**Background**
A state purchasing agency buys equipment for hospitals, town halls and libraries. Porters there walk long corridors with medicines, post and small parcels. The agency wants an indoor delivery robot: it carries small goods in a locked cabin loaded from above, rides lifts and charges itself at a dock. It will tender for 1,000 a year. The sites' own caretakers will look after the robots.

**Goals**
- Cabin of 33 L, payload 20 kg.
- At least 1 m/s on the level.
- 6 hours on a charge at an average draw of 72 W.
- The lid opens and closes by itself, stays locked without power, and can then be opened with a key.
- Price of at most €6,000, with tooling paid off over the first 3,000 robots.

**Constraints**
- At most 560 x 560 mm on the floor, 660 mm high and 40 kg empty. It turns on the spot within a 650 mm circle.
- It crosses 10 mm sills, and climbs 1:12 ramps fully laden.
- If power fails, it holds on that ramp, and stops from its top speed within 0.6 m on a level dry floor.
- It scans at least 280° around itself, and sees low obstacles and stair edges ahead in time to stop.
- The closing lid presses a trapped finger with at most 75 N. Shut, it bears 200 N from a person leaning on it; open, 50 N pushed back at its free edge.
- Half a litre spilt in the cabin stays there.
- The existing dock presses 20 N on each of two flat contacts on the robot's front centre line, 109 and 139 mm above the floor. Each face must be at least 30 x 4.5 mm. The dock charges 24 V batteries with up to 6 A. Off the dock, the contacts must be dead.
- A caretaker changes the battery within 10 minutes, with hand tools and the robot standing.

# The design

**What the corridor asks**

I size for the limits: 40 kg empty plus 20 kg of goods. On a 1:12 ramp that is 60 x 9.81 x 0.083 = 49 N, and rolling adds about 12 N. A 10 mm sill must not lift the driven wheels. A 33 L cabin in a 560 mm square leaves only a shallow base for everything that drives, so the layout is a stack: running gear and battery below, cabin above.

**Turning in a lift, keeping grip on a sill**

Two driven wheels on a middle axle turn the robot about its own centre. The plan is a bulging square, 493 mm across, whose corners sweep a 565 mm circle. Sharp corners would sweep 697 mm and miss the target.

Four castors keep it upright, but six wheels on a rigid frame fail at the first sill. With the front castors 10 mm up, the axle midway hangs 5 mm above the floor and the tyres lose contact. So each side has a rocker that carries one drive wheel and one front castor; the rear castors are fixed. The pivot lies 92 mm ahead of the axle and 63 mm behind the castor's trailing wheels, so the tyre takes 63/155 = 41 % of what the pivot carries. A coil-over damper adds 24 N x 201/155 = 31 N on each tyre. Even a 15 mm sill turns a rocker only about 7° of the 7.9° it has.

Both rockers turn on one 20 mm C45 shaft, each on two sealed 6002 bearings. A polyurethane buffer above each front castor catches the body when it dips.

**Driving and stopping without a gearbox**

A geared motor with a belt would need width between battery and wheel, and its own bearings. I buy 6.5 inch hub motors instead, with 173 mm tyres. The ramp asks 61 N x 0.0865 m / 2 = 2.6 N m of each; they are rated at 6 N m. A speed of 1.2 m/s is 132 rpm, against 160 rated.

Braking by the motors ends when power does, so each hub has a spring-applied brake of 3.5 N m. Together they give 81 N, against 49 N on the ramp. The emergency stop cuts their current too.

**A slot that sees nearly all round**

The lid takes the top, and a lidar in a front notch sees little more than half a circle. I put it in the middle, in a 31 mm slot between base and body. Four aluminium posts carry the body across. Each post with its foot hides about 8°, and the cable pedestal, set edge-on, hides 5°. That leaves about 324°.

The lidar sees one plane only. A depth camera in the base looks up 36°. Another, 439 mm high, looks 25° down and ranges the floor from 0.3 to 1.6 m ahead. Six drop sensors guard creeping, turning and reversing.

**A lid that gives way to fingers but not to shoves**

A worm gear motor holds the lid open without current. There is no room for it on the hinge line, so 18 and 24 tooth gears move it 21 mm down. The worm can't be pushed back, so a slip clutch sits in the larger gear: 1.5 N m lifting, 0.5 N m closing. With about 0.9 N m from the lid's weight, a finger 25 mm from the hinge line feels about 60 N.

A shove of 50 N at the open lid's edge, 339 mm out, is 17 N m. The arm's spoke meets a 10 mm C45 bar on a 24 mm lever, so the bar takes 710 N. Spread over the arm's 54 mm on a 90 mm span, that is 11.2 N m, or 114 MPa against a yield of at least 340. The 8 mm hinge shaft is 42CrMo4: reckoned the same way, it sees about 470 MPa at its cross-pin hole, where plain C45 would yield.

For the person who leans on the lid, 200 N x 313/4 is 15.7 N m. A plain 2.5 mm skin would see 44 MPa, about its yield. Skin, ribs and liner bonded into one box bring the liner to about 3 MPa.

A bought solenoid bolt stays locked without power. A cord leads from it to a key lock at the rear.

**What 1,000 a year pays for**

The price aim settles the processes. Nine pieces are injection moulded: shell, rim, lid, liner, bin, two skirts, top cover and light strip. Spread over 3,000 robots, the moulds should cost less than trimming thermoformed sheet and bonding bosses into it. The covers draw in one main direction, with 3 mm walls. ABS serves for shell and bin, PC-ABS for the loaded rim and lid, and flame-retardant ABS round the battery.

The frame is laser-cut plate, bent where needed, with pressed-in nuts. Die casting would need tools for pieces that will change with the electronics. The chassis plate is 3 mm S235, the deck 3 mm and the load plate 4 mm aluminium. With 28 kg on the load plate's middle, 275 N x 346/4 on 400 mm of net width gives 22 MPa, against a yield of at least 130.

Small blocks such as the camera holder are sawn from strip and bonded in, which saves moulds and keeps thick bosses off the shell's show face.

**Power, dock and leads**

A 24 V, 24 Ah pack holds 576 Wh. The charging contacts are nickel-plated brass on an insulating block on the chassis, reaching out through the front skirt, so no lead hangs on the skirt. They feed the pack through a diode and are never live from it.

Motor leads leave through the hollow axles and rise to clips. Everything for the upper body runs through one blind-mate connector, which closes as the body is set down.

Lidar, cameras, computer, wheel driver, castors, dampers and lock are also bought. A fan draws room air for the computer from the lidar slot.

**Building it, and changing the battery**

The chassis plate takes its brackets, rear castors, driver and side frames first, then the finished running gear from below. Battery, boards and deck follow, then the top cover. The upper body is built aside, set on, and held by four side screws. The skirts come last.

For a new battery, the caretaker takes out two screws and slides off the rear skirt, takes out two more and removes a stop, unplugs the pack and draws it out rearward.

**Check against the brief**

- Cabin: met narrowly: 1,108 cm² of mean inner plan x 30.4 cm up to the lid's liner is 33.7 L, and lock, hinge arm and rounded foot take less than 0.1 L. Payload: met in the load plate. Goods hard against the cabin's front just unload the rear castors in a full stop; the buffers then take over.
- Speed: met, 1.2 m/s.
- Running time: met, 576/72 = 8 h with a new pack, and 6 h until it is down to 432/576 = 75 % of its capacity. One of 20 Ah would miss it below 90 %. The bay has no room for a bigger case, so the pack takes dense cells: 35 of 5 Ah and 70 g are 2.5 kg of its 4.5 kg.
- Size: met, 493 x 502 mm over contacts and stop button, 599 mm high. Mass: about 35 kg, to be weighed. Turning circle: met, 565 mm.
- Ramp, climbing and holding: met on torque; grip to be tested.
- Sills: the travel is there; whether 70 mm castors mount one at creeping speed is to be tested.
- Stop: from 1.2 m/s, to which the wheel driver is limited, 81 N on 60 kg takes 0.53 m, plus about 0.05 m until the brakes bite. To be tested; empty, the full braking force needs a friction of about 0.5.
- Scan: met, about 324°. Low obstacles and stair edges: to be tested. Sideways and to the rear only the drop sensors see edges, and after driving forward the rear castors' wheels lie just 9 mm inside them. So the controller holds reversing and turning on the spot to 0.05 m/s at the castors, a half turn in 13 s. Even down a ramp, the motors' 139 N less 49 N then stop 60 kg within 1 mm, after 3 mm in 0.05 s of reaction. In turning, one wheel of a castor's pair can come up to 5 mm past the line between the sensors, but its twin still stands on the floor.
- Finger force: about 60 N, to be tested.
- Leaning: the lid holds on the mean stress; local dents, the rim's ledge and the hinge are to be tested. Push on the open lid: missed. Bar and shaft hold. The lid itself is the weakest link, at an estimated 34 of 42 MPa, so it bears a push but not a lasting load; to be tested. But an empty robot tips backward first. At 0.92 m up, 50 N makes 46 N m, so 343 N of robot needs 134 mm between its centre of mass and the rear castors' wheels. These can swing to 123 mm behind the axle, and battery and open lid put the centre of mass about 15 mm behind it by estimate, so it tips at 343 N x 0.108/0.92 = 40 N. The rear castors must move back by at least 26 mm, or more if weighing shows it. There their screws meet the feet of the battery strap, and the rear drop sensors, which must move with them to keep their lead, run off the chassis plate's corners. How castors, strap and sensors share that space has to be worked out.
- Lock: met, as the bolt needs current only to draw back. Key: it draws the bolt. The lid lies flush and would give no grip, so the rim has a finger recess at the lid's front edge, beside the button, 34 mm wide and 6.8 mm deep. There the clutch slips and the lid lifts at 1.4/0.339 = 4 N, and the closing lid presses no harder. Lifting it by hand is to be tested. Automatic opening: met, 95° in 2.1 s, with 1.5 N m against the lid's 0.9. Closing against the seal: to be tested.
- Spill: met, since the bin's screws end in blind bosses. The lid's foam seal stops dust, not water.
- Dock: met. The faces are 36 x 5 mm inside their chamfers, 109 and 139 mm up on the centre line, and dead off the dock behind their diode. The dock's 40 N stay below the brakes' 81 N.
- Battery change: four screws; the time is to be tested.
- Price: not costed. Before release, quotes must show that parts, assembly and each robot's share of the moulds stay within €6,000. Moulds for nine pieces only, laser-cut frames, sawn blocks and bought gearless motors serve it.

One more trade-off: brakes that hold without power also hold a robot whose pack is dead. Pushed near its top against their 81 N it could tip, so a small reserve battery on the left side frame feeds the brake release: 12 W for 10 minutes is 2 Wh, and it holds 8. The main pack keeps it charged.

The model that follows doesn't have the rear castors further back yet, and tipping holds up its release.

design.py (build123d, millimetres) builds the pieces and their assembly, and ends with product, the parts list, where each made piece names the folder of its shop programs. Its other words: bodies: what moves as one, the first standing still; joins: how the copies of a body hold; joints: a tree, each at 0 in the pose drawn; after: joints that move first; stops: copies that meet at the end of a range; loops: pins that close a linkage; couples: gears, screws, belts and cables; followers: pushed along until they touch; rolls: how it runs on the floor; springs: their two ends; cables: drawn only; order: each copy with the way it comes from, and how far; show: about six seconds of the product at work; along: threaded on before the wire is fixed; bends: pressed aside as the other moves; carries: the load of its use; yearly: how many are made in a year; spec: the ratings, loads, sizes and flows of such a product; drives: what moves each axis; tools: tool points with their payload; tolerances: datums, sizes and fits that matter, by piece. Part 1 of 4:

FILE: design.py
"""Indoor delivery robot with a 33 L top-loading cabin. The front looks to -y, the wheel axis is x."""

import math
from functools import cache

from build123d import *


# ---- Mouldings in general
WALL = 3
SEAM = 0.4
LAP = 1.4  # outer half of a lapped edge
CLEAR = {2: 2.4, 3: 3.4, 4: 4.5, 5: 5.5, 6: 6.6}  # clearance holes, ISO 273
NUT_HOLE = {3: 4.2, 4: 5.4, 5: 6.4, 6: 8.7}  # holes for self-clinching nuts and standoffs
PILOT = {2.9: 2.3, 3.9: 3.1}  # holes for thread-forming screws
BOSS_D = 6.1

# ---- Base: skirts and top cover
BASE_ROWS = [(20, 240), (118, 246.5), (230, 238.5)]  # height, half width
BASE_FULL = 3.4  # fullness of the plan: 2 is a circle
BASE_DRAFT = 3.5  # how far each half leans in from the side seam
SKIRT_Z, BAND_Z, COVER_Z = 40, 206, 219
LAP_H = 2.5
RECESS_ROWS = [(180, 248.5, 60), (BAND_Z, 229.5, 65), (232, 221.5, 97)]  # height, distance ahead, half width
RECESS_FLARE, RECESS_BLEND, COVER_BLEND = 1.5, 8, 1.2
DEPTH_Z, DEPTH_WINDOW = 194, (80, 17)
CONTACT_Z, CONTACT, CONTACT_Y = (109, 139), (37, 6, 13), -241  # heights; length, height, depth; seat
CONTACT_R, COLLAR_Y, COLLAR_W = 1.8, -251.5, 2.1  # the collars' face, and their width round a contact
CONTACT_PITCH, CONTACT_PLAY, CONTACT_SPACER_D = 24, 0.5, 4.5
CONTACT_BLOCK, BLOCK_PITCH, BLOCK_SCREW_Y = (46, 20, 57), 34, -229.5  # it carries both contacts on the chassis plate
SIDE_SCREW_X, SIDE_SCREW_Y, SIDE_SCREW_Z = 242.6, -6.5, 45.5
TAB_X, TAB_Y = 114, 216
REAR_SCREW_X, REAR_SCREW_Y = 112, 224  # the rear skirt comes off from behind
TAB_W, TAB_T, TAB_DRAFT, TAB_GAP = 26, 2.5, 0.6, 0.15
COVER_SCREWS = [(0, -210), (0, 210), (126, -187), (-126, -187)] + [(i * x, j * y) for x, y in ((198, 77), (222, 21), (TAB_X, TAB_Y)) for i in (1, -1) for j in (1, -1)]
COVER_VENTS = [(i * x, j * y) for x, y in ((211, 128), (181, 49)) for i in (1, -1) for j in (1, -1)] + [(169, 142), (-169, 142)]
POCKET_D, VENT_D = 9, 5
POCKET_FLOOR, POCKET_BOSS_D = 2.5, 11.8
PLUG_X, PLUG_Y, PLUG_D, PLUG_HOLE = 160, -149, 26, 22

# ---- Shell, rim and lid; the top falls toward the front, and its pieces are drawn in its plane
SHELL_Z, SHELL_HALF, SHELL_FULL = 250, 240, 3.3
TOP_Z, TILT = 579, 6
SHOULDER = (215, 216, -4, 2.8)  # half width, half length, middle, fullness
SHOULDER_DROP = 20
RIM = (194, 192, -3, 2.7)
WELL_LEAN = TILT + 4  # the rim's edge and its well; at the rear that leaves 4 degrees to the pull, for the shut-off in the hinge bay
LID_HALF, LID_MID, LID_FRONT, LID_REAR, LID_FULL = 172, 15, -163, 150.5, (2.7, 3.65)
LID_GAP, LID_WALL, LID_EDGE = 1.5, 2.5, 0.8  # the lower edge is broken
RIB_XS, RIB_VS, RIB_T = (5, 16, 27, 72, 122), (-88, -45, 0, 36, 76, 112), 1.6
LEDGE_TOP, LEDGE_UNDER, LEDGE_W = -9, -11.5, 16
FINGER, FINGER_XY, FINGER_R = (34, 24), (36, -166), 4  # a recess in the rim, for lifting the lid by hand; it runs out into the lid's well
RIM_BOSS_ANGLES = (-72, -36, 0, 30, 54)
LINER_INSET, LINER_TOP, LINER_WALL, LINER_GAP = 19, -10, 2, 0.7  # it is bonded to the ribs, and its edge stands clear of the skin
LINER_BOSS_ANGLES, LINER_R = (-55, -16, 20, 50), 1  # the radius inside its wall
LIP_INSET, LIP_W, LIP_Z, SEAL_T = 5, 2, -5.7, 5  # the lip squeezes the seal by a third
CAMERA_Z, CAMERA_D = 439, 16
STRIP_Z, STRIP_L, STRIP_W = 342.5, 113, 9
BUTTON_V, BUTTON_D, BUTTON_SINK = -181, 25, 1
BUTTON_THREAD, BUTTON_NUT, BUTTON_WAY = 16, 18, 28  # the way passes an 18 mm socket
STOP_Z, PANEL_Z, PANEL_HOLE = 490, (405, 370), 16.4  # emergency stop; power and brake release buttons
CORD_Z, CORD_PULL = 325, 12  # the key lock that works the lid lock's release cord
KEY_LOCK, KEY_FLATS, KEY_FLANGE, KEY_CYLINDER, KEY_NUT = (19, 22), 16, 23, 12, 22  # thread and length
SHELL_SCREW_XY = 186.5
CLEAT_W, CLEAT_H, CLEAT_IN, CLEAT_OUT, CLEAT_LEAN = 12, 18, 5, 7, 7  # inward and outward from the screw
HINGE_BAY = 88  # half width

# ---- Bin
BIN_HALF, BIN_REAR, BIN_FULL, BIN_DRAFT, BIN_R, BIN_WALL = 196.5, 138.5, (2.85, 6), 1, 12, 3
FLUTE_R = 30  # a channel down the front, for the button and the camera
BIN_SCREWS, BIN_BOSS = [(x, y) for x in (160, -160) for y in (-60, 60)], (8.4, 12)  # across, high
BIN_GATE, GATE_HOLE = (0, -20), 12  # the stub of its sprue stands in a hole of the load plate

# ---- Running gear
WHEEL_D, WHEEL_W, WHEEL_X = 173, 45, 165  # the tyre's inner face
AXLE_Z = WHEEL_D / 2
AXLE_D, AXLE_FLATS = 16, 13
CASTOR_D, CASTOR_W, CASTOR_WHEEL_W, CASTOR_TRAIL = 70, 52, 14, 15
CASTOR_X, CASTOR_FRONT, CASTOR_REAR = 120, -170, 138  # the swivels
CASTOR_H, CASTOR_PLATE, CASTOR_PITCH = 88, 50, 38
# A rocker on each side carries the drive wheel and the front castor. Its pivot lies low and ahead of the load, under the chassis plate:
# the tyres bear half of the weight, and keep most of it when they brake. A coil-over damper presses the wheel down, a buffer bears the body's front
ROCKER_X, PIVOT_Y, PIVOT_Z = 130, -92, 64
CARRIER_T, CARRIER_UNDER, CARRIER_TOP, CARRIER_HEEL, CARRIER_THREAD = 40, -4, 24, 25, 15  # from the axle
CARRIER_TOE, TOE_T, CARRIER_BOSS, CARRIER_KNEE, CARRIER_R = -135, 14, 21, -32, 9  # the boss's reach round the pivot
TONGUE_T, TONGUE_W = 8, 16  # it takes the damper's lower eye
CLAMP, CLAMP_PITCH = (CARRIER_T, 48, 10), 32
CASTOR_ARM_T, CASTOR_ARM_END, CASTOR_ARM_SCREWS = 5, -52, [(-10, -126), (10, -126), (0, -60)]
HANGER, HANGER_PITCH = (66, 28, 40), 48  # length above and below, height
ROCKER_SHAFT_D, ROCKER_THREAD, JOURNAL_PLAY = 20, 16, 0.02
PIVOT_BEARING, PIVOT_SEAT_D, PIVOT_SEAT, PIVOT_RELIEF = (15, 32, 9), 31.98, 8, 28  # 6002: bore, outside, width; its N7 seat and that seat's depth
SPACER, SHIM, END_WASHER = (20, 16), (21, 15, 1), (18, 6.4, 1.6)  # outside, bore, thickness
BUFFER, BUFFER_POST_D, BUFFER_THREAD = (25, 30, 10), 20, 15  # across, high, stud
DAMPER_Y, DAMPER_Z, DAMPER_L = 46, (90.5, 184), (75, 105)  # its lower and upper eye; eye to eye, shut and drawn out
DAMPER_D, DAMPER_EYE, DAMPER_SEAT, DAMPER_SPRING = 15, (14, 8, 8), 13, (22, 1.8, 85)  # eye: outside, bore, width; spring: outside, wire, free length
SHAFT_BUSH = (8, 10, 5, 15)  # bore, seat, length, flange
RUN, BUSH_PRESS = 0.04, 0.08  # running clearance, taken off the shaft; a bush's oversize in its H7 seat

# ---- Frame
THICK, THIN = 3, 2
CHASSIS_Z, CHASSIS_HALF = CASTOR_H, 236
CHASSIS_TOP = CHASSIS_Z + THICK
DECK_Z, DECK_HALF, DECK_NOTCH = 200, 233, (190, 220)
DECK_TOP = DECK_Z + THICK
DECK_WINDOW = (170, 118)  # over the controller and the computer, for plugging them
FRAME_X, FRAME_L, FRAME_FOOT_L, FRAME_FOOT, FRAME_BRIM = 105, 240, 160, 22, 58  # inner face; lengths above and below; flanges
FRAME_SCREW_X, FRAME_SCREW_Y, FOOT_SCREW_X = 92, (30, 68), (136, 154)
LEAD_WAY, CASTOR_WAY = (32, 58, 72), (88, 154, -203, -137)  # width, height in the side frame, inner end; from and to in x and y
BRACKET_X, BRACKET_W, BRACKET_SCREW_X, BRACKET_PITCH, BRACKET_Z = 239, 44, 224, 28, 41
LOAD_Z, LOAD_T, LOAD_HALF, CEILING_T = 254, 4, 234, 2
LOAD_TOP = LOAD_Z + LOAD_T
CEILING_SCREWS = [(70, -70), (-70, -70), (70, 70), (-70, 70), (212, 0), (-212, 0), (0, 215), (60, -212), (-60, -212)]
HAND_HOLE, HAND_XY = (120, 56), (-10, 176)  # through the load plate, for plugging the shell's loom
TRUNK_XY, TRUNK_TURN, PEDESTAL, PEDESTAL_THREAD = (-148, 159), 133, (74, 16), 7  # it stands edge-on to the lidar
TRUNK_FLANGE, TRUNK_PITCH, TRUNK_GAP = (69.3, 12.5, 1), 63.5, 6.5  # D-subminiature, shell size C, IEC 60807; flange to flange when mated
TRUNK_NOSE, TRUNK_BACK, TRUNK_PLAY = (55.3, 7.9, 6), (57.7, 10.7, 4.5), 0.4
LEAD_X, LEAD_Z, LEAD_D, CLIP_Y, CLIP_HOLE = 86, 160, 6.5, -32, 4.8  # the wheel motors' leads and their clips

# ---- Posts across the lidar slot
POST_X, POST_Y, POST, POST_SCREW_Z = 173, 104, (8, 25), 229
POST_PITCH, FOOT_L = 14, 42

# ---- Lid drive, in the top's plane
HINGE_V, HINGE_W, LID_OPEN, LID_STOP = 176, -16.5, 95, 97  # the switch ends the stroke before the stop bar does
SHAFT_D, SHAFT_FLAT, PIN_D, PIN_L = 8, 7, 3, 14
CLUTCH, CLUTCH_SPRING = (14, 12), (12.1, 10.5)  # outside and length; its spring's outside and bore
CLUTCH_PRESS, CLUTCH_LEAD = 0.03, 1  # its sleeve and its seat on the shaft are s6, each in an H7 bore (ISO 286); the seat's lead-in
BAR, BAR_D, BAR_SCREW, BAR_THREAD = (-24.2, -6.4), 10, (5, 12), 10  # the stop bar lies as far from the hinge line as the arm's bow allows; thread and length of its screw and stud
YOKE_W, YOKE_H, YOKE_BACK, YOKE_SCREW_V, YOKE_PITCH = -70, 20, 16, -14, 52
ANCHOR_W, ANCHOR_BACK = 64, (30.9, 31.3)  # its bonded face, at the lower and the upper edge
ARM_W, ARM_R, ARM_T, ARM_HUB, ARM_FOOT, ARM_FOOT_T = 54, 31, 5, 16, 78, 4
ARM_SCREWS = [(x, v) for x in (16, -16) for v in (121, 103)]
CHEEK_X, CHEEK_T, CHEEK_LEG, CHEEK_TOP, CHEEK_HALF, CHEEK_NECK = 43, 4, 20, -6.5, 19.5, 8
CHEEK_FRONT, CHEEK_EAR = 32, 3  # how far the ear for the stop bar reaches forward, and its top under the rim's ledge
CHEEK_SCREW_X, CHEEK_SCREW_V = 55, (-14, 2)
MODULE, PINION_TEETH, GEAR_TEETH, PINION_W, GEAR_W, GEAR_HUB_L, PINION_HUB_D, GEAR_HUB_D, BACKLASH = 1, 18, 24, 7, 8, 6.5, 15, 19, 0.1  # the wider gear holds the arm off the pinion
CENTRES = MODULE * (PINION_TEETH + GEAR_TEETH) / 2
CAM_R, CAM_NOSE, CAM_NOSE_R, CAM_T, CAM_DWELL, CAM_FLAT = 7.5, 10.9, 0.6, 6, 30, 0.7
CAM_LEAD = 7  # short of the dwell at the stroke's end. A switch trips on the flank, 3 to 6 degrees earlier; the lid then creeps shut until the lock's contact closes, and 0.3 degrees on
SWITCH_DROP, SWITCH_SHIFT, SWITCH_PITCH, SWITCH_T, SWITCH_PRESS = 25, -7.2, 9.5, 6.4, 8.8
WORM_BOX, WORM_END, WORM_HOLES, WORM_BOSS, WORM_CAN = (58, 40, 33), 18, (48, 30), 13, (31.5, 52)

# ---- Lid lock, in the top's plane
LOCK_X, LOCK_V, LOCK, LOCK_PITCH, LOCK_EAR = -56, -142, (27, 35, 22), 36, (8, 2)  # its face; width, length, height
BOLT, BOLT_W, BOLT_THROW = (10, 13, 7), -25.5, 10  # width, reach, height
KEEPER_V, KEEPER_W, KEEPER_FOOT, KEEPER_H, KEEPER_PITCH, KEEPER_PLAY = -132.5, 24, 22, 23, 14, 1.5  # it lands 2.5 down the bolt's bevel; its play lets the bolt drop in as the seal first bites

# ---- Electrics
BATTERY, BATTERY_Y, SOCKET_X = (160, 190, 70), 108, -58  # it lies on the chassis plate and slides out to the rear
RESERVE, RESERVE_YZ = (14, 80, 50), (57, 146)  # it feeds the brake release when the battery is dead, and sticks to the left side frame's inner face
PAD, PAD_T, PAD_FITTED, PAD_Z = (80, 25), 5, 3.4, 120
STRAP_Z, STRAP_HALF = CHASSIS_TOP + BATTERY[2] + PAD_FITTED, BATTERY[0] / 2 + PAD_FITTED
STRAP_Y, STRAP_L, STRAP_BRIM, STRAP_TAB, STRAP_SCREW_X = 140, 116, 104, 24, 96
BATTERY_STOP, STOP_SCREW_Y, STOP_PITCH = (84, 24, 45), 15.5, 56  # width, foot, height
PCB_T, STANDOFF = 1.6, 10
POWER_BOARD, POWER_XY = (150, 100), (0, -166)
CONTROLLER, CONTROLLER_XY = (76, 110), (40, STRAP_Y)
COMPUTER, COMPUTER_XY = (64, 100), (-42, STRAP_Y)
BOARD_MARGIN = 4
POWER_PLUGS = {"battery": (-62, 27), "drive": (62, 27), "charge": (-54, -41), "computer": (-20, -42), "controller": (15, -43), "panel": (50, -43), "left brake": (68, -17), "right brake": (68, -29), "reserve": (68, -5)}
CONTROLLER_PLUGS = {"power": (0, -49), "driver": (-19, 49), "body": (12, 49), "computer": (-32, 20), "left drop": (32, -32), "right drop": (32, -14)}
POWER_FUSES, FUSE_PEG = {"battery": (-44, 36), "charge": (-54, -22), "electronics": (-22, 2)}, 2.4
LIGHT_PLUG = (-5.8, -48)
LIGHT_BOARD, LIGHT_PITCH = (22, 130), 120
DRIVER, DRIVER_Y, DRIVER_HOLES = (150, 97, 31), -65, (141, 70)
SINK, SINK_POST, FAN, FAN_PITCH, FAN_BORE, FAN_HUB = (50, 56, 15), 8, (50, 10), 40, 47, 25
FAN_HEADER, GRILLE_SLOT, GRILLE_PITCH, DUCT_Z, DUCT_T = (28.5, 0, 6), 3.5, 6, 202, 1.4  # the fan draws from the lidar slot, through a duct in the top cover
LIDAR_BASE, LIDAR_PITCH, LIDAR_HEAD_D, LIDAR_TOP, LIDAR_HOLE = 66, 54, 60, 247, 18
DEPTH_CAMERA, DEPTH_PITCH, DEPTH_SET = (90, 19, 25), 44, 5
DEPTH_BRACKET_W, DEPTH_SCREW_Y = 64, -182
MAST_Y, MAST_W, MAST_H, MAST_FOOT, MAST_PITCH, MAST_SCREW_Y = -211, 54, 152, 21, 42, -225
CAMERA_BOX, CAMERA_NOSE, CAMERA_PITCH, HOLDER, GLUE = (30, 20, 8), (11, 10), 20, (30, 22), 0.1
CAMERA_SET, CAMERA_RISE = 2.2, 0.5  # its nose stands in the port, so that the wall masks none of its field
CAMERA_TILT = 25  # it ranges the floor from 0.3 to 1.6 m ahead, for stair edges and low obstacles; a stop from 1.2 m/s takes 0.6 m
DROP_FRONT, DROP_CORNER, DROP_PITCH = (42, -223), (190, 162), 24  # the last guard, for creeping, turning and reversing
SPEAKER_XY, SPEAKER_PITCH = (92, 180), 32
ANTENNA_X, ANTENNA_Z = 28, 330
JUNCTION_XY, JUNCTION, JUNCTION_PITCH = (-104, 170), (36, 40, 18), 50
LOOM_PLUG, LOOM_PLUG_Z, LOOM_SOCKET, LOOM_LATCH = (22, 30, 9), 11.5, 8, 5
LOOM_CLIP, LOOM_CLIPS = (16, 2, 13), [(255, 490, 90), (180, 490, 90), (102, 435, 0), (102, 335, 0)]  # base, its thickness, bore; bearing, height, turn

# ---- Worked out
TOP = Location((0, 0, TOP_Z), (TILT, 0, 0))
SHOULDER_FRONT, SHOULDER_REAR = ((TOP * Pos(0, SHOULDER[2] + s * SHOULDER[1], -SHOULDER_DROP)).position for s in (-1, 1))
FRONT_LEAN = math.degrees(math.atan2(SHELL_HALF + SHOULDER_FRONT.Y, SHOULDER_FRONT.Z - SHELL_Z))
REAR_LEAN = math.degrees(math.atan2(SHELL_HALF - SHOULDER_REAR.Y, SHOULDER_REAR.Z - SHELL_Z))
RECESS_LEAN = math.degrees(math.atan2(RECESS_ROWS[0][1] - RECESS_ROWS[1][1], RECESS_ROWS[1][0] - RECESS_ROWS[0][0]))
UP = (Align.CENTER, Align.CENTER, Align.MIN)
DOWN = (Align.CENTER, Align.CENTER, Align.MAX)
SIDES = (1, -1)
CORNERS = [(i, j) for j in (-1, 1) for i in SIDES]


def sin(degrees):
    return math.sin(math.radians(degrees))


def cos(degrees):
    return math.cos(math.radians(degrees))


def tan(degrees):
    return math.tan(math.radians(degrees))


def grid(width, length, middle=(0, 0)):
    return [(middle[0] + i * width / 2, middle[1] + j * length / 2) for i, j in CORNERS]


def board_holes(size, middle=(0, 0)):
    return grid(size[0] - 2 * BOARD_MARGIN, size[1] - 2 * BOARD_MARGIN, middle)


def on_front(z, x=0):
    """A place on the shell's front: z points out of the wall, y up it."""
    return Location((x, -SHELL_HALF + (z - SHELL_Z) * tan(FRONT_LEAN), z), (90 - FRONT_LEAN, 0, 0))


def on_rear(z, x=0):
    return Location((x, SHELL_HALF - (z - SHELL_Z) * tan(REAR_LEAN), z), (REAR_LEAN - 90, 0, 0))


def on_inside(bearing, z):
    """A place on the shell's inner face: z points into the room, y up the wall."""
    def outer(angle, height):
        foot = plan_point(angle, SHELL_HALF, SHELL_HALF, 0, SHELL_FULL) + Vector(0, 0, SHELL_Z)
        shoulder = (TOP * Pos(plan_point(angle, *SHOULDER) - Vector(0, 0, SHOULDER_DROP))).position
        return foot + (shoulder - foot) * ((height - SHELL_Z) / (shoulder.Z - SHELL_Z))

    along = (outer(bearing - 1, z) - outer(bearing + 1, z)).normalized()
    inward = along.cross(outer(bearing, z + 1) - outer(bearing, z)).normalized()
    return Location(Plane(outer(bearing, z) + inward * WALL, along, inward))


DEPTH_FACE = Location((0, -RECESS_ROWS[0][1] + (DEPTH_Z - RECESS_ROWS[0][0]) * tan(RECESS_LEAN), DEPTH_Z), (90 - RECESS_LEAN, 0, 0))
MAST = Location((0, MAST_Y, LOAD_TOP), (90 - FRONT_LEAN, 0, 0))  # z out of its front, y up it
MAST_LIGHT = (MAST.inverse() * on_front(STRIP_Z)).position.Y
CAMERA_SEAT = on_front(CAMERA_Z) * Location((0, CAMERA_RISE, -CAMERA_SET), (CAMERA_TILT + FRONT_LEAN, 0, 0)) * Pos(0, 0, -CAMERA_NOSE[1])  # z along its view
HOLDER_T = CAMERA_NOSE[1] + (CAMERA_SET - WALL - GLUE) / cos(CAMERA_TILT + FRONT_LEAN)
HOLDER_SECTION = [(-HOLDER[1] / 2, 0), (HOLDER[1] / 2, 0), *[(s * HOLDER[1] / 2, HOLDER_T - s * HOLDER[1] / 2 * tan(CAMERA_TILT + FRONT_LEAN)) for s in SIDES]]
CAMERA_SCREWS = [(s * CAMERA_PITCH / 2, 0) for s in SIDES]
TRUNK = Location(TRUNK_XY, TRUNK_TURN)
TRUNK_HOLES = [(s * TRUNK_PITCH / 2, 0) for s in SIDES]
PEDESTAL_H = LOAD_Z - DECK_TOP - TRUNK_GAP - 2 * TRUNK_FLANGE[2]
HINGE = TOP * Pos(0, HINGE_V, HINGE_W)
YOKE = HINGE * Pos(0, 0, YOKE_W)
PINION_X = CHEEK_X - 1.1 - GEAR_HUB_L - PINION_W
CLUTCH_X = (ARM_W + GEAR_W + GEAR_HUB_L - CLUTCH[1]) / 2
REAR_SCREW_Z = CHASSIS_TOP + CHASSIS_Z - SIDE_SCREW_Z
LOCK_SCREWS = [(LOCK_X + s * LOCK_PITCH / 2, LOCK_V - LOCK[1] + LOCK_EAR[0] / 2) for s in SIDES]
KEEPER_SCREWS = [(LOCK_X + s * KEEPER_PITCH / 2, KEEPER_V + KEEPER_FOOT / 2) for s in SIDES]


# ==== Plans and outer bodies


def plan_point(angle, half, length, middle, full, inset=0.0, lean=0.0):
    """A point of a bulging square, moved inward by inset."""
    c, s = cos(angle), sin(angle)
    r = (abs(c) ** full + abs(s) ** full) ** (-1 / full)
    u, v = r * c, r * s
    normal = Vector(math.copysign(abs(u) ** (full - 1), u) / half, math.copysign(abs(v) ** (full - 1), v) / length).normalized()
    return Vector((half - lean * abs(v)) * u, middle + length * v) - normal * inset


def plan(half, front, rear, middle, full, inset=0.0, lean=0.0):
    """The outline of a shell seen from above: a front and a rear half that meet at y = middle."""
    fulls = full if isinstance(full, tuple) else (full, full)
    halves = []
    for start, length, n, way in ((180, front, fulls[0], -1), (0, rear, fulls[1], 1)):
        points = [plan_point(start + 180 * k / 16, half, length, middle, n, inset, lean) for k in range(17)]
        step = (length - inset) * math.pi / 16
        ends = [Vector(-way * lean / length, way) * step, Vector(-way * lean / length, -way) * step]
        halves.append(Edge.make_spline(points, ends, parameters=list(range(17)), scale=False))
    return Face(Wire(halves))


def even_plan(sizes, inset=0.0):
    half, length, middle, full = sizes
    return plan(half, length, length, middle, full, inset)


def lid_plan(inset=0.0):
    return plan(LID_HALF, LID_MID - LID_FRONT, LID_REAR - LID_MID, LID_MID, LID_FULL, inset)


def prism(outline, *rows):
    """A solid through the rows (z, inset) of an outline, straight from each to the next."""
    with BuildPart() as body:
        loft([Pos(0, 0, z) * outline(inset) for z, inset in rows], ruled=True)
    return body.part


def d_plan(size, grown=0.0):
    """The outline of a D-subminiature shell, which goes into its hole only one way round."""
    with BuildSketch() as outline:
        Trapezoid(size[0] + 2 * grown / tan(40), size[1] + 2 * grown, 80)
        fillet(outline.vertices(), 2.5 + grown)
    return outline.face()


def slab(z0, z1, y0=-400, y1=400):
    return Solid.make_box(800, y1 - y0, z1 - z0, Plane((-400, y0, z0)))


@cache
def base_body(inset=0.0):
    """The barrel of the base, with the depth camera's recess."""
    with BuildPart() as scoop:
        for z, ahead, half in RECESS_ROWS:
            y, x = inset / cos(RECESS_LEAN) - ahead, half + inset / 2
            with BuildSketch(Plane.XY.offset(z + inset / 6)) as row:
                Polygon((x, y), (-x, y), (-x - 40 * RECESS_FLARE, y - 40), (x + 40 * RECESS_FLARE, y - 40), align=None)
                fillet(row.vertices().group_by(Axis.Y)[-1], RECESS_BLEND + inset)
        loft(ruled=True)
    with BuildPart() as body:
        loft([Pos(0, 0, z) * plan(half, half, half, 0, BASE_FULL, inset, BASE_DRAFT) for z, half in BASE_ROWS])
        add(scoop.part, mode=Mode.SUBTRACT)
    return body.part


@cache
def shell_body(inset=0.0):
    """The tapered shell with its round shoulder; with an inset, the room inside, which runs past the open foot."""
    first, last = 4, 80  # the part of a quarter ellipse that the shoulder takes
    sections = []
    for k in range(6):
        angle = first + (last - first) * k / 5
        across = (cos(first) - cos(angle)) / (cos(first) - cos(last))
        rise = (sin(angle) - sin(first)) / (sin(last) - sin(first))
        sizes = [a + (b - a) * across for a, b in zip(SHOULDER, RIM)]
        sections.append(TOP * Pos(0, 0, SHOULDER_DROP * (rise - 1) - inset * sin(angle)) * even_plan(sizes, inset * cos(angle)))
    foot = Pos(0, 0, SHELL_Z - inset / 3) * even_plan((SHELL_HALF, SHELL_HALF, 0, SHELL_FULL), inset)
    with BuildPart() as body:
        loft([foot, sections[0]], ruled=True)
        loft(sections)
    return body.part


def bin_plan(inset, blend):
    with BuildSketch() as outline:
        add(plan(BIN_HALF, BIN_HALF, BIN_REAR, 0, BIN_FULL, inset))
        with Locations(Location((0, -BIN_HALF - 2), -90)):
            Circle(FLUTE_R + inset, mode=Mode.SUBTRACT)
        fillet(outline.vertices().sort_by(Axis.Y)[:2], blend)
    return outline.face()


def bin_body(inset=0.0):
    """The tub, with a round foot and the channel down its front."""
    outline = lambda more: bin_plan(more, BIN_R - inset)
    top = TOP_Z + 10
    narrower = (top - LOAD_TOP - BIN_R) * tan(BIN_DRAFT)
    foot = [Pos(0, 0, LOAD_TOP + BIN_R - (BIN_R - inset) * sin(a)) * outline(narrower + BIN_R - (BIN_R - inset) * cos(a)) for a in (75, 50, 25, 0)]
    with BuildPart() as body:
        loft([foot[-1], Pos(0, 0, top + inset) * outline(inset)], ruled=True)
        loft([Pos(0, 0, -(BIN_R - inset) * (1 - sin(75))) * foot[0], *foot[1:]])
    return body.part


# ==== Mouldings of the base


def depth_window():
    """Wider toward the outside, so that the mould draws forward."""
    with BuildPart() as cutter:
        for depth in (-4.5, 1):
            drop = (depth + WALL) * tan(RECESS_LEAN + 1)
            with BuildSketch(Plane(DEPTH_FACE).offset(depth)):
                with Locations((0, (WALL * tan(RECESS_LEAN) - drop) / 2)):
                    SlotOverall(DEPTH_WINDOW[0] + depth / 2, DEPTH_WINDOW[1] - WALL * tan(RECESS_LEAN) + drop)
        loft()
    return cutter.part


def skirt_tabs(way):
    """Forked tabs: the upper ones slide round two bosses of the top cover, the front skirt's lower ones under their screws' heads."""
    behind, ahead = 36, 8  # from the screw toward the wall, and to the tip
    levels = {DECK_TOP + TAB_GAP + TAB_T / 2: POCKET_BOSS_D + 0.6, **({CHASSIS_Z - TAB_GAP - TAB_T / 2: CLEAR[4]} if way < 0 else {})}
    places = [Location((s * TAB_X, way * TAB_Y), 90 + way * 90) for s in SIDES]
    with BuildPart() as tabs:
        with BuildSketch(Plane.YZ):
            with Locations(*[Location((way * (TAB_Y + (behind - ahead) / 2), z), way * 90) for z in levels]):
                Trapezoid(TAB_T + 2 * behind * tan(TAB_DRAFT), behind + ahead, 90 - TAB_DRAFT)
        extrude(amount=TAB_X + TAB_W, both=True)
        with BuildSketch():
            with Locations(*[place * Pos(0, (ahead - behind) / 2) for place in places]):
                Trapezoid(TAB_W + 4, behind + ahead, 86)
        extrude(amount=COVER_Z, mode=Mode.INTERSECT)
        for z, slot in levels.items():
            with BuildSketch(Plane.XY.offset(z)):
                with Locations(*places):
                    Circle(slot / 2)
                    with Locations((0, ahead / 2)):
                        Trapezoid(slot + 2 * ahead * tan(3), ahead, 87, rotation=180)
            extrude(amount=TAB_T, both=True, mode=Mode.SUBTRACT)
        add(base_body(LAP + 0.7), mode=Mode.INTERSECT)
    return tabs.part


def side_pads():
    """Seats for the skirt brackets, which run out forward into the wall."""
    high, long = 7, 110
    with BuildPart() as pads:
        with BuildSketch(Plane.XY.offset(SIDE_SCREW_Z)):
            with Locations(*[Location((s * (BRACKET_X + 3.1), SIDE_SCREW_Y + 3.3), -s * 0.6) for s in SIDES]):
                Rectangle(6, long, align=(Align.CENTER, Align.MAX))
        extrude(amount=high, both=True)
        with BuildSketch(Plane.YZ):
            with Locations(Location((-long / 2, SIDE_SCREW_Z), -90)):
                Trapezoid(high + 2 * long * tan(TAB_DRAFT), long, 90 - TAB_DRAFT)
        extrude(amount=BRACKET_X + 10, both=True, mode=Mode.INTERSECT)
        add(base_body(LAP + 0.7), mode=Mode.INTERSECT)
    return pads.part


def contact_plan(inset=0.0):
    with BuildSketch() as outline:
        RectangleRounded(CONTACT[0] - 2 * inset, CONTACT[1] - 2 * inset, CONTACT_R - inset)
    return outline.face()


COLLARS = [Location((0, COLLAR_Y, z), (90, 0, 0)) for z in CONTACT_Z]


def contact_ways():
    """They flare inward, so that the skirt finds the contacts as it slides on."""
    way = prism(contact_plan, (-9, -CONTACT_PLAY - 1.6), (-6, -CONTACT_PLAY - 0.15), (0.5, -CONTACT_PLAY))
    return [collar * way for collar in COLLARS]


@cache
def front_skirt_moulding():
    with BuildPart() as skirt:
        add(base_body() & slab(SKIRT_Z, BAND_Z, y1=-SEAM / 2))
        add(base_body(WALL), mode=Mode.SUBTRACT)
        add(base_body(LAP) & slab(SKIRT_Z - 1, COVER_Z, y0=-LAP_H - SEAM), mode=Mode.SUBTRACT)  # rebate for the rear skirt
        add([skirt_tabs(-1), side_pads()])
        add(depth_window(), mode=Mode.SUBTRACT)
        # Collars round the charging contacts
        with Locations(*COLLARS):
            add(prism(contact_plan, (-6.5, -COLLAR_W - 0.2), (0, -COLLAR_W)))
        add(contact_ways(), mode=Mode.SUBTRACT)
    return skirt.part


def make_front_skirt():
    with BuildPart() as skirt:
        add(front_skirt_moulding())
        with Locations(*[side_screw(s) for s in SIDES]):
            add(countersink(3), mode=Mode.SUBTRACT)
    return skirt.part


REAR_SCREWS = [Location((s * REAR_SCREW_X, REAR_SCREW_Y, REAR_SCREW_Z), (-90, 0, 0)) for s in SIDES]


def rear_cups(across, floor):
    """The bosses of the rear skirt's two screws, or their pockets."""
    with BuildPart() as cups:
        with Locations(*[place * Pos(0, 0, floor) for place in REAR_SCREWS]):
            Cone(across / 2, across / 2 + 0.5, 25, align=UP)
    return cups.part


def make_rear_skirt():
    with BuildPart() as skirt:
        add(base_body() & slab(SKIRT_Z, BAND_Z, y0=SEAM / 2))
        add(base_body(LAP + 0.3) & slab(SKIRT_Z, BAND_Z, y0=-LAP_H))  # lip inside the front skirt
        add(base_body(WALL), mode=Mode.SUBTRACT)
        add(skirt_tabs(1))
        add(rear_cups(POCKET_BOSS_D, 0) & base_body(WALL / 2))
        add(rear_cups(POCKET_D - 0.5, POCKET_FLOOR), mode=Mode.SUBTRACT)
        with Locations(*REAR_SCREWS):
            Cylinder(CLEAR[3] / 2, POCKET_FLOOR, align=UP, mode=Mode.SUBTRACT)
    return skirt.part


def side_screw(side):
    return Location((side * SIDE_SCREW_X, SIDE_SCREW_Y, SIDE_SCREW_Z), (0, side * 90, 0))


def countersink(d):
    """For an ISO 10642 head whose top lies at z = 0."""
    with BuildPart() as cutter:
        for z in (-0.6 * d, -0.15 * d, 0.3 * d):
            with BuildSketch(Plane.XY.offset(z)):
                Circle(1.12 * d + z)
        loft()
        Cylinder(CLEAR[d] / 2, 8, align=DOWN)
    return cutter.part


def fan_duct():
    r, high, draft = FAN_BORE / 2, COVER_Z - WALL - DUCT_Z + 0.5, 0.2
    with BuildPart() as duct:
        Cone(r + DUCT_T, r + DUCT_T + draft, high, align=UP)
        Cone(r, r - draft, high, align=UP, mode=Mode.SUBTRACT)
    return duct.part


def make_top_cover():
    with BuildPart() as room:
        add(base_body(WALL) & slab(BAND_Z, COVER_Z - WALL))
        fillet(room.faces().sort_by(Axis.Z)[-1].edges(), WALL / 2)
    with BuildPart() as cover:
        add(base_body() & slab(BAND_Z + SEAM, COVER_Z))
        fillet(cover.faces().sort_by(Axis.Z)[-1].edges(), COVER_BLEND)
        add(room.part, mode=Mode.SUBTRACT)
        with Locations(*[(x, y, DECK_TOP) for x, y in COVER_SCREWS]):
            Cone(POCKET_BOSS_D / 2, POCKET_BOSS_D / 2 + 0.3, COVER_Z - 1 - DECK_TOP, align=UP)
            Cylinder(CLEAR[4] / 2, POCKET_FLOOR, align=UP, mode=Mode.SUBTRACT)
            with Locations((0, 0, POCKET_FLOOR)):
                Cone(POCKET_D / 2 - 0.25, POCKET_D / 2, COVER_Z - DECK_TOP - POCKET_FLOOR, align=UP, mode=Mode.SUBTRACT)
        with BuildSketch(Plane.XY.offset(COVER_Z)):
            with Locations(*COVER_VENTS):
                Circle(VENT_D / 2)
            with Locations((PLUG_X, PLUG_Y), (-PLUG_X, PLUG_Y)):
                Circle(PLUG_HOLE / 2)
            with Locations(*grid(2 * POST_X - 7, 2 * POST_Y)):
                RectangleRounded(POST[0] + 9, POST[1] + 2, 1)
            with Locations(TRUNK):
                RectangleRounded(PEDESTAL[0] + 2, PEDESTAL[1] + 2, 4)
            for k in range(-3, 4):
                with Locations((COMPUTER_XY[0] + k * GRILLE_PITCH, COMPUTER_XY[1])):
                    SlotOverall(2 * round(math.sqrt((FAN_BORE / 2 - 1.5) ** 2 - (k * GRILLE_PITCH) ** 2)), GRILLE_SLOT, rotation=90)  # the fan's grille
            RectangleRounded(LIDAR_BASE + 3, LIDAR_BASE + 3, 7)
        extrude(amount=-WALL, mode=Mode.SUBTRACT)
        with Locations((*COMPUTER_XY, DUCT_Z)):
            add(fan_duct())
    return cover.part


# ==== Mouldings of the upper body


def rim_bosses():
    spots = [plan_point(a, *RIM, inset=10.5) for a in RIM_BOSS_ANGLES]
    return [(s * p.X, p.Y) for p in spots for s in SIDES]


def liner_bosses():
    spots = [plan_point(a, LID_HALF, LID_REAR - LID_MID if a > 0 else LID_MID - LID_FRONT, LID_MID, LID_FULL[a > 0], LINER_INSET + 11) for a in LINER_BOSS_ANGLES]
    return [(s * p.X, p.Y) for p in spots for s in SIDES]


def rim_plan(inset=0.0):
    return even_plan(RIM, inset)


def rim_well(wall=0.0):
    """The well in the shell's top that takes the rim; its sides lean more than the top does."""
    low, high = LEDGE_TOP - wall, 2
    return TOP * prism(rim_plan, (low, -wall - low * tan(WELL_LEAN) - SEAM - 0.3), (high, -wall - high * tan(WELL_LEAN) - SEAM - 0.3))


def shell_mouth():
    """The opening inside the ledge, with a way for the button."""
    with BuildPart() as mouth:
        add(prism(lid_plan, (LEDGE_UNDER - 1, -LID_GAP - LID_WALL - 1), (LEDGE_TOP + 1, -LID_GAP - LID_WALL - 0.3)))
        with BuildSketch(Plane.XY.offset(LEDGE_UNDER - 1)):
            with Locations((0, BUTTON_V + 9)):
                SlotCenterToCenter(18, BUTTON_WAY, rotation=90)
        extrude(amount=LEDGE_TOP - LEDGE_UNDER + 2, taper=TILT + 2)
    return TOP * mouth.part


def hinge_bay():
    with BuildPart() as bay:
        with BuildSketch(Plane.YZ):
            Polygon((130, LEDGE_UNDER - 1), (210, LEDGE_UNDER - 1), (210, 3), (130, 3), align=None)
        extrude(amount=HINGE_BAY, both=True)
    return TOP * bay.part


def double_d(across, flats):
    with BuildSketch() as outline:
        Circle(across / 2)
        Rectangle(flats, across, mode=Mode.INTERSECT)
    return outline.sketch


def shell_ports(way):
    """What a side core cuts: camera and light strip in the front (-1), the three buttons and the key lock in the rear (1)."""
    with BuildPart() as ports:
        with BuildSketch(Plane.XZ.offset(-way * (SHELL_HALF - 25))):
            if way < 0:
                with Locations((0, CAMERA_Z)):
                    Circle(CAMERA_D / 2)
                with Locations((0, STRIP_Z)):
                    SlotOverall(STRIP_L, STRIP_W, rotation=90)
            else:
                mid_wall = WALL / 2 * sin(REAR_LEAN)
                with Locations(*[(0, z - mid_wall) for z in (STOP_Z, *PANEL_Z)]):
                    Circle(PANEL_HOLE / 2)
                with Locations((0, CORD_Z - mid_wall)):
                    add(double_d(KEY_LOCK[0] + 0.5, KEY_FLATS + 0.3))
        extrude(amount=-way * 60)
    return ports.part


CLEAT_SECTION = [(-CLEAT_IN, 0), (CLEAT_OUT, 0), (CLEAT_OUT - CLEAT_H * tan(CLEAT_LEAN), CLEAT_H), (-CLEAT_IN, CLEAT_H)]


CLEATS = [Location((x, y, LOAD_TOP), (0, 0, math.degrees(math.atan2(y, x)))) for x, y in grid(2 * SHELL_SCREW_XY, 2 * SHELL_SCREW_XY)]


def shell_ribs():
    """Pockets that place each cleat, the yoke anchor and the camera holder: a rib on each side, and one above a cleat or two above the others to stop on. The cleats' side ribs stand on the load plate."""
    beside, high = 0.3 + RIB_T / 2, 80
    anchor = Location((YOKE * Pos(0, ANCHOR_BACK[1], YOKE_H / 2)).position, (0, 0, 90))
    feet = [cleat * Pos(*at) for cleat in CLEATS for at in ((1.5, CLEAT_W / 2 + beside, 0), (1.5, -CLEAT_W / 2 - beside, 0), (2, 0, CLEAT_H))]
    feet += [anchor * Pos(*at) for s in SIDES for at in ((-2.5, s * (ANCHOR_W / 2 + beside), -YOKE_H), (-2, s * YOKE_PITCH / 2, 0.05))]
    holder = Location((CAMERA_SEAT * Pos(0, HOLDER[1] / 2, 0)).position, (0, 0, -90))
    feet += [holder * Pos(*at) for s in SIDES for at in ((0.5, s * (HOLDER[0] / 2 + beside), -HOLDER[1]), (-0.5, s * CAMERA_PITCH / 2, 0.05))]
    with BuildPart() as rib:
        for z, grown in ((0, 0), (high, high * tan(0.6))):
            with BuildSketch(Plane.XY.offset(z)):
                with Locations((-grown, 0)):
                    Rectangle(10, RIB_T - 0.2 + 2 * grown, align=(Align.MIN, Align.CENTER))
        loft()
    return [foot * rib.part for foot in feet]


def make_shell_cleat():
    """Bonded into a corner of the shell, where a moulded boss would sink the show face."""
    with BuildPart() as cleat:
        with BuildSketch(Plane.XZ):
            Polygon(*CLEAT_SECTION, align=None)
        extrude(amount=CLEAT_W / 2, both=True)
        Hole(PILOT[3.9] / 2)
    return cleat.part


def make_shell():
    with BuildPart() as room:
        add(shell_body(WALL))
        add(rim_well(LEDGE_TOP - LEDGE_UNDER) - hinge_bay(), mode=Mode.SUBTRACT)
        add(shell_ribs(), mode=Mode.SUBTRACT)
    with BuildPart() as shell:
        add(shell_body())
        add(room.part, mode=Mode.SUBTRACT)
        add(rim_well(), mode=Mode.SUBTRACT)
        add(shell_mouth(), mode=Mode.SUBTRACT)
        add([shell_ports(-1), shell_ports(1)], mode=Mode.SUBTRACT)
        with BuildSketch(Plane.XY.offset(TOP_Z - 50)):
            with Locations(*[tuple((TOP * Pos(x, v, LEDGE_TOP - 1.2)).position)[:2] for x, v in rim_bosses() + LOCK_SCREWS]):
                Circle(CLEAR[3] / 2)
        extrude(amount=80, mode=Mode.SUBTRACT)
    return shell.part


def finger_plan(inset=0.0):
    with BuildSketch() as outline:
        with Locations(FINGER_XY):
            RectangleRounded(FINGER[0] - 2 * inset, FINGER[1] - 2 * inset, FINGER_R - inset)
    return outline.face()


def make_rim():
    with BuildPart() as rim:
        add(prism(rim_plan, (-WALL, WALL * tan(WELL_LEAN)), (0, 0)))
        add(prism(lid_plan, (LEDGE_UNDER, -LID_GAP - LID_WALL + 0.3), (-1, -LID_GAP - LID_WALL)))
        add(prism(finger_plan, (LEDGE_TOP + 0.2, -1.8), (-1, -2)))  # the cup of the finger recess
        add(prism(lid_plan, (LEDGE_TOP, 0.15 - LID_GAP), (1, -LID_GAP)), mode=Mode.SUBTRACT)
        add(prism(lid_plan, (LEDGE_UNDER - 1, LEDGE_W + 0.1), (LEDGE_TOP + 1, LEDGE_W)), mode=Mode.SUBTRACT)
        add(prism(finger_plan, (LEDGE_TOP + 2.2, 0.2), (1, 0)), mode=Mode.SUBTRACT)
        with Locations((0, HINGE_V - ARM_R - 6, LEDGE_TOP)):
            Box(ARM_W + 3, 19, 6, mode=Mode.SUBTRACT)  # way for the hinge arm
        with Locations(*[(x, v, -WALL) for x, v in rim_bosses() + LOCK_SCREWS]):
            Cone(BOSS_D / 2 - 0.15, BOSS_D / 2, -WALL - LEDGE_TOP, align=DOWN)
        with Locations(*[(x, v, LEDGE_TOP) for x, v in rim_bosses() + LOCK_SCREWS]):
            Cylinder(PILOT[2.9] / 2, 7.5, align=UP, mode=Mode.SUBTRACT)
        with Locations(*[(s * CHEEK_SCREW_X, HINGE_V + v, CHEEK_TOP) for s in SIDES for v in CHEEK_SCREW_V]):
            Cone(4, 4.1, -WALL - CHEEK_TOP, align=UP)
            Cylinder(2, 5, align=UP, mode=Mode.SUBTRACT)  # for an M3 heat-set insert
        with Locations((0, BUTTON_V, 0)):
            Cylinder(BUTTON_D / 2 + 0.2, BUTTON_SINK, align=DOWN, mode=Mode.SUBTRACT)
            Cylinder(BUTTON_THREAD / 2 + 0.1, WALL, align=DOWN, mode=Mode.SUBTRACT)
    return rim.part


def lid_ribs():
    """A grid down to the liner. Bonded to it, skin and liner are one box, which bears a person who leans on it."""
    runs = [Location((s * x, 0), 90) for x in RIB_XS for s in SIDES] + [Location((0, v), 0) for v in RIB_VS]
    with BuildPart() as ribs:
        for run in runs:
            with BuildSketch(Plane.XY.offset(-LID_WALL)):
                with Locations(run):
                    Rectangle(2 * LID_HALF, RIB_T)
            extrude(amount=LINER_TOP + LID_WALL, taper=1)
        add(prism(lid_plan, (LINER_TOP - 1, LINER_INSET + LINER_WALL + 2.9), (-1, LINER_INSET + LINER_WALL + 0.4)), mode=Mode.INTERSECT)
    return ribs.part

def make_lid():
    screws = liner_bosses() + ARM_SCREWS + KEEPER_SCREWS
    with BuildPart() as lip:
        add(prism(lid_plan, (LIP_Z, LIP_INSET + 0.1), (-1, LIP_INSET)))
        add(prism(lid_plan, (LIP_Z - 1, LIP_INSET + LIP_W - 0.1), (0, LIP_INSET + LIP_W)), mode=Mode.SUBTRACT)
    with BuildPart() as lid:
        add(prism(lid_plan, (-LID_WALL, 0.9 + LID_EDGE), (LID_EDGE - LID_WALL, 0.6), (0, 0)))
        add(lip.part)  # presses the seal
        add(lid_ribs())
        with Locations(*[(x, v, -LID_WALL) for x, v in screws]):
            Cone(BOSS_D / 2 - 0.15, BOSS_D / 2, -LID_WALL - LINER_TOP, align=DOWN)
        with Locations(*[(x, v, LINER_TOP) for x, v in screws]):
            Cylinder(PILOT[2.9] / 2, 0.7 - LID_WALL - LINER_TOP, align=UP, mode=Mode.SUBTRACT)
    return lid.part


def make_lid_liner():
    with BuildPart() as room:
        add(prism(lid_plan, (LINER_TOP, LINER_INSET + LINER_WALL + 2), (-LID_WALL + 1, LINER_INSET + LINER_WALL - 0.3)))
        fillet(room.faces().sort_by(Axis.Z)[0].edges(), LINER_R)
    with BuildPart() as liner:
        add(prism(lid_plan, (LINER_TOP - LINER_WALL, LINER_INSET + 2.5), (-LID_WALL - LINER_GAP, LINER_INSET)))
        fillet(liner.faces().sort_by(Axis.Z)[0].edges(), LINER_R + LINER_WALL)
        add(room.part, mode=Mode.SUBTRACT)
        with Locations(*[(x, v, LINER_TOP) for x, v in liner_bosses() + ARM_SCREWS + KEEPER_SCREWS]):
            Cylinder(CLEAR[3] / 2, LINER_WALL, align=DOWN, mode=Mode.SUBTRACT)
    return liner.part


def make_lid_seal():
    """Soft open-cell foam, 1.5 kPa at 40 % squeeze, against dust and rattle; it is no water seal, and ends on each side of the hinge arm."""
    with BuildPart() as seal:
        add(prism(lid_plan, (LEDGE_TOP, LIP_INSET - 3), (LEDGE_TOP + SEAL_T, LIP_INSET - 3)))
        add(prism(lid_plan, (LEDGE_TOP - 1, LIP_INSET + 5), (0, LIP_INSET + 5)), mode=Mode.SUBTRACT)
        with Locations((0, LID_REAR, LEDGE_TOP)):
            Box(ARM_W + 6, 40, 10, mode=Mode.SUBTRACT)
    return seal.part


def bin_notches():
    """In the bin's top edge: for the hinge arm, and for the lock's lead and cord."""
    notches = ((TOP * Pos(0, BIN_REAR, LEDGE_UNDER), ARM_W + 10, 8), (TOP * Location((-22, -178, LEDGE_UNDER), (0, 0, 45)), 26, 17))
    with BuildPart() as cutters:
        for place, wide, deep in notches:
            with BuildSketch(Plane(place * Pos(0, 0, -deep / 2) * Rot(-90, 0, 0))):
                Trapezoid(wide, deep, 70)
            extrude(amount=10, both=True)
    return cutters.part


def make_bin():
    """It is screwed from below into blind bosses, so that its floor holds a spilt drink."""
    with BuildPart() as boss:
        Cone(BIN_BOSS[0] / 2, BIN_BOSS[0] / 2 - 0.3, BIN_BOSS[1], align=UP)
        fillet(boss.edges().group_by(Axis.Z)[-1], 2.5)
    with BuildPart() as tub:
        add(bin_body())
        add(bin_body(BIN_WALL), mode=Mode.SUBTRACT)
        split(bisect_by=Plane(TOP).offset(LEDGE_UNDER - 0.8), keep=Keep.BOTTOM)
        add(bin_notches(), mode=Mode.SUBTRACT)
        with Locations(*[(x, y, LOAD_TOP) for x, y in BIN_SCREWS]):
            add(boss.part)
            Cylinder(PILOT[3.9] / 2, BIN_BOSS[1] - 2, align=UP, mode=Mode.SUBTRACT)
    return tub.part


def make_light_strip():
    with BuildPart() as strip:
        with BuildSketch(Plane.XY.offset(-WALL - 0.1)):
            SlotOverall(STRIP_L + 8, STRIP_W + 8, rotation=90)
        extrude(amount=-1.5)  # bonded behind the wall
        with BuildSketch(Plane.XY.offset(-WALL - 0.1)):
            SlotOverall(STRIP_L - 0.3, STRIP_W - 0.2, rotation=90)
        extrude(amount=WALL + 0.3, taper=2)
        with BuildSketch(Plane.XY.offset(-WALL - 1.6)):
            SlotOverall(STRIP_L - 4, STRIP_W - 4, rotation=90)
        extrude(amount=WALL, taper=2, mode=Mode.SUBTRACT)
    return strip.part


def make_camera_holder():
    """A wedge that is bonded behind the port and aims the camera; its seat is z = 0."""
    with BuildPart() as holder:
        with BuildSketch(Plane.YZ):
            Polygon(*HOLDER_SECTION, align=None)
        extrude(amount=HOLDER[0] / 2, both=True)
        Hole(CAMERA_NOSE[0] / 2 + 0.1)
        with Locations(*CAMERA_SCREWS):
            Hole(PILOT[2.9] / 2)
    return holder.part


# ==== Sheet pieces


def cushion(half):
    """The bulging square in arcs, for the plates that lie inside the covers."""
    side, corner = 4.4 * half, 0.56 * half
    turn = 45 - math.degrees(math.asin((side - half) * sin(45) / (side - corner)))
    x, y = half - side + side * cos(turn), side * sin(turn)
    ends = [(x, -y), (x, y), (y, x), (-y, x), (-x, y), (-x, -y), (-y, -x), (y, -x), (x, -y)]
    with BuildSketch() as outline:
        with BuildLine():
            for k in range(8):
                RadiusArc(ends[k], ends[k + 1], -(corner if k % 2 else side))
        make_face()
    return outline.sketch


def bent(thickness, middle_line):
    """The section of a strip bent with an inside radius of one thickness."""
    with BuildSketch() as strip:
        with BuildLine():
            FilletPolyline(*middle_line, radius=1.5 * thickness)
        trace(line_width=thickness)
    return strip.sketch


def holes(*groups):
    """A sketch of round holes; each group is a diameter and its places."""
    with BuildSketch() as pattern:
        for d, places in groups:
            with Locations(*places):
                Circle(d / 2)
    return pattern.sketch


CASTOR_XY = [(s * CASTOR_X, y) for y in (CASTOR_FRONT, CASTOR_REAR) for s in SIDES]
CASTOR_SCREWS = [p for xy in CASTOR_XY for p in grid(CASTOR_PITCH, CASTOR_PITCH, xy)]
FRONT_CASTOR_SCREWS, REAR_CASTOR_SCREWS = CASTOR_SCREWS[:8], CASTOR_SCREWS[8:]
FRAME_SCREWS = [p for y in FRAME_SCREW_Y for p in grid(2 * FRAME_SCREW_X, 2 * y)]
FOOT_SCREWS = [p for x in FOOT_SCREW_X for p in grid(2 * x, 2 * POST_Y)]
HANGER_SCREWS = grid(2 * FRAME_SCREW_X, HANGER_PITCH, (0, PIVOT_Y))  # the rear pair goes on into the side frames
BUFFERS = CASTOR_XY[:2]
STRAP_SCREWS = grid(2 * STRAP_SCREW_X, STRAP_L - STRAP_TAB, (0, STRAP_Y))
STOP_SCREWS = grid(STOP_PITCH, BATTERY[1] + 2 * (PAD_FITTED + STOP_SCREW_Y), (0, BATTERY_Y))
BRACKET_SCREWS = grid(2 * BRACKET_SCREW_X, BRACKET_PITCH, (0, SIDE_SCREW_Y))
REAR_BRACKET_SCREWS = [(i * REAR_SCREW_X + j * BRACKET_PITCH / 2, REAR_SCREW_Y + BRACKET_SCREW_X - BRACKET_X) for i, j in CORNERS]
TAB_SCREWS = [(s * TAB_X, -TAB_Y) for s in SIDES]
BLOCK_SCREWS = [(s * BLOCK_PITCH / 2, BLOCK_SCREW_Y) for s in SIDES]
TRUNK_SCREWS = [tuple((TRUNK * Pos(*p)).position)[:2] for p in TRUNK_HOLES]
DRIVER_SCREWS = grid(*DRIVER_HOLES, (0, DRIVER_Y))
DROPS = [Location((s * DROP_FRONT[0], DROP_FRONT[1]), 0) for s in SIDES] + [Location(p, 90) for p in grid(2 * DROP_CORNER[0], 2 * DROP_CORNER[1])]
DROP_SCREWS = [tuple((p * Pos(s * DROP_PITCH / 2, 0)).position)[:2] for p in DROPS for s in SIDES]
DEPTH_SCREWS = [(s * DEPTH_PITCH / 2, DEPTH_SCREW_Y) for s in SIDES]
POST_SCREWS = [(i * POST_X, j * POST_Y + s * POST_PITCH / 2) for i, j in CORNERS for s in SIDES]
MAST_SCREWS = [(s * MAST_PITCH / 2, MAST_SCREW_Y) for s in SIDES]
SHELL_SCREWS = grid(2 * SHELL_SCREW_XY, 2 * SHELL_SCREW_XY)
SPEAKER_SCREWS = grid(SPEAKER_PITCH, SPEAKER_PITCH, SPEAKER_XY)
JUNCTION_SCREWS = [(JUNCTION_XY[0] + s * JUNCTION_PITCH / 2, JUNCTION_XY[1]) for s in SIDES]
SOUND_HOLES = [SPEAKER_XY] + [(SPEAKER_XY[0] + 11 * cos(a), SPEAKER_XY[1] + 11 * sin(a)) for a in range(0, 360, 60)]
PLATE_THREADS = CEILING_SCREWS + SPEAKER_SCREWS + JUNCTION_SCREWS + TRUNK_SCREWS
LEAD_CLIPS = [(s * LEAD_X, CLIP_Y) for s in SIDES]
STRAP_STANDOFFS = board_holes(CONTROLLER, CONTROLLER_XY) + board_holes(COMPUTER, COMPUTER_XY)

# The middle lines of the bent pieces

DEPTH_HEEL = (DEPTH_FACE * Pos(0, -DEPTH_CAMERA[1] / 2, -DEPTH_SET - DEPTH_CAMERA[2] - THIN / 2)).position
MAST_ROOT = (MAST * Pos(0, 0, -THIN / 2)).position
FRAME_H, FOOT_H, BRACKET_H, STRAP_H = DECK_Z - CHASSIS_TOP, POST_SCREW_Z - DECK_TOP + 11, CHASSIS_Z - BRACKET_Z, STRAP_Z - CHASSIS_TOP + THIN
FRAME_LINE = [(-FRAME_FOOT, THICK / 2), (THICK / 2, THICK / 2), (THICK / 2, FRAME_H - THICK / 2), (FRAME_BRIM, FRAME_H - THICK / 2)]
STRAP_LINE = [(s * x, z) for s in (-1, 1) for x, z in ((STRAP_HALF + THIN / 2, STRAP_H - THIN / 2), (STRAP_HALF + THIN / 2, THIN / 2), (STRAP_BRIM, THIN / 2))[::s]]
STOP_LINE = [(BATTERY_STOP[1], THICK / 2), (THICK / 2, THICK / 2), (THICK / 2, BATTERY_STOP[2])]
KEEPER_LINE = [(KEEPER_FOOT, -THIN / 2), (THIN / 2, -THIN / 2), (THIN / 2, -KEEPER_H)]
FOOT_LINE = [(-FOOT_L, THICK / 2), (-THICK / 2, THICK / 2), (-THICK / 2, FOOT_H)]
BRACKET_LINE = [(BRACKET_SCREW_X - BRACKET_X - 8, -THIN / 2), (-THIN / 2, -THIN / 2), (-THIN / 2, -BRACKET_H)]
DEPTH_LINE = [(DEPTH_HEEL.Y, DEPTH_HEEL.Z), (DEPTH_HEEL.Y + (DECK_Z - THIN / 2 - DEPTH_HEEL.Z) * tan(RECESS_LEAN), DECK_Z - THIN / 2), (DEPTH_SCREW_Y + 10, DECK_Z - THIN / 2)]
YOKE_LINE = [(s * (CHEEK_X - THICK / 2), v) for s, v in ((-1, -CHEEK_HALF), (-1, YOKE_BACK - THICK / 2), (1, YOKE_BACK - THICK / 2), (1, -CHEEK_HALF))]
MAST_LINE = [(MAST_Y - MAST_FOOT, LOAD_TOP + THIN / 2), *[(MAST_ROOT.Y + (z - MAST_ROOT.Z) * tan(FRONT_LEAN), z) for z in (LOAD_TOP + THIN / 2, LOAD_TOP + MAST_H)]]
HANGER_LINE = [(-FRAME_FOOT, -THICK / 2), (THICK / 2, -THICK / 2), (THICK / 2, -HANGER[2])]


def make_chassis_plate():
    swing = 13  # room for a rocker's wheel to move fore and aft
    rooms = [(WHEEL_X - 5, WHEEL_X + WHEEL_W + 5, -WHEEL_D / 2 - swing, WHEEL_D / 2 + swing), CASTOR_WAY,
             (FRAME_X + 2, WHEEL_X, -WHEEL_D / 2 - swing, DAMPER_Y + TONGUE_W), (FRAME_X + 2, CASTOR_WAY[1], CASTOR_FRONT, 0),
             (LEAD_WAY[2], ROCKER_X, -LEAD_WAY[0] / 2, LEAD_WAY[0] / 2)]
    with BuildSketch() as openings:
        for x0, x1, y0, y1 in rooms:
            with Locations(*[(s * (x0 + x1) / 2, (y0 + y1) / 2) for s in SIDES]):
                Rectangle(x1 - x0, y1 - y0)
        fillet(openings.vertices(), 4)
    with BuildPart() as plate:
        extrude(cushion(CHASSIS_HALF), THICK)
        extrude(openings.sketch, THICK, mode=Mode.SUBTRACT)
        extrude(holes((CLEAR[5], REAR_CASTOR_SCREWS + FRAME_SCREWS), (NUT_HOLE[5], STOP_SCREWS + STRAP_SCREWS + HANGER_SCREWS[:2]), (NUT_HOLE[4], TAB_SCREWS + DRIVER_SCREWS), (CLEAR[4], BRACKET_SCREWS + REAR_BRACKET_SCREWS + BLOCK_SCREWS),
                      (NUT_HOLE[3], board_holes(POWER_BOARD, POWER_XY)), (CLEAR[3], DROP_SCREWS), (8, DROPS)), THICK, mode=Mode.SUBTRACT)
    return plate.part


def make_battery_stop():
    """One stands at each end of the battery; with the rear one off, the battery slides out. The face for its pad is y = 0."""
    with BuildPart() as stop:
        extrude(Plane.YZ * bent(THICK, STOP_LINE), BATTERY_STOP[0] / 2, both=True)
        extrude(holes((CLEAR[5], [(s * STOP_PITCH / 2, STOP_SCREW_Y) for s in SIDES])), THICK, mode=Mode.SUBTRACT)
    return stop.part
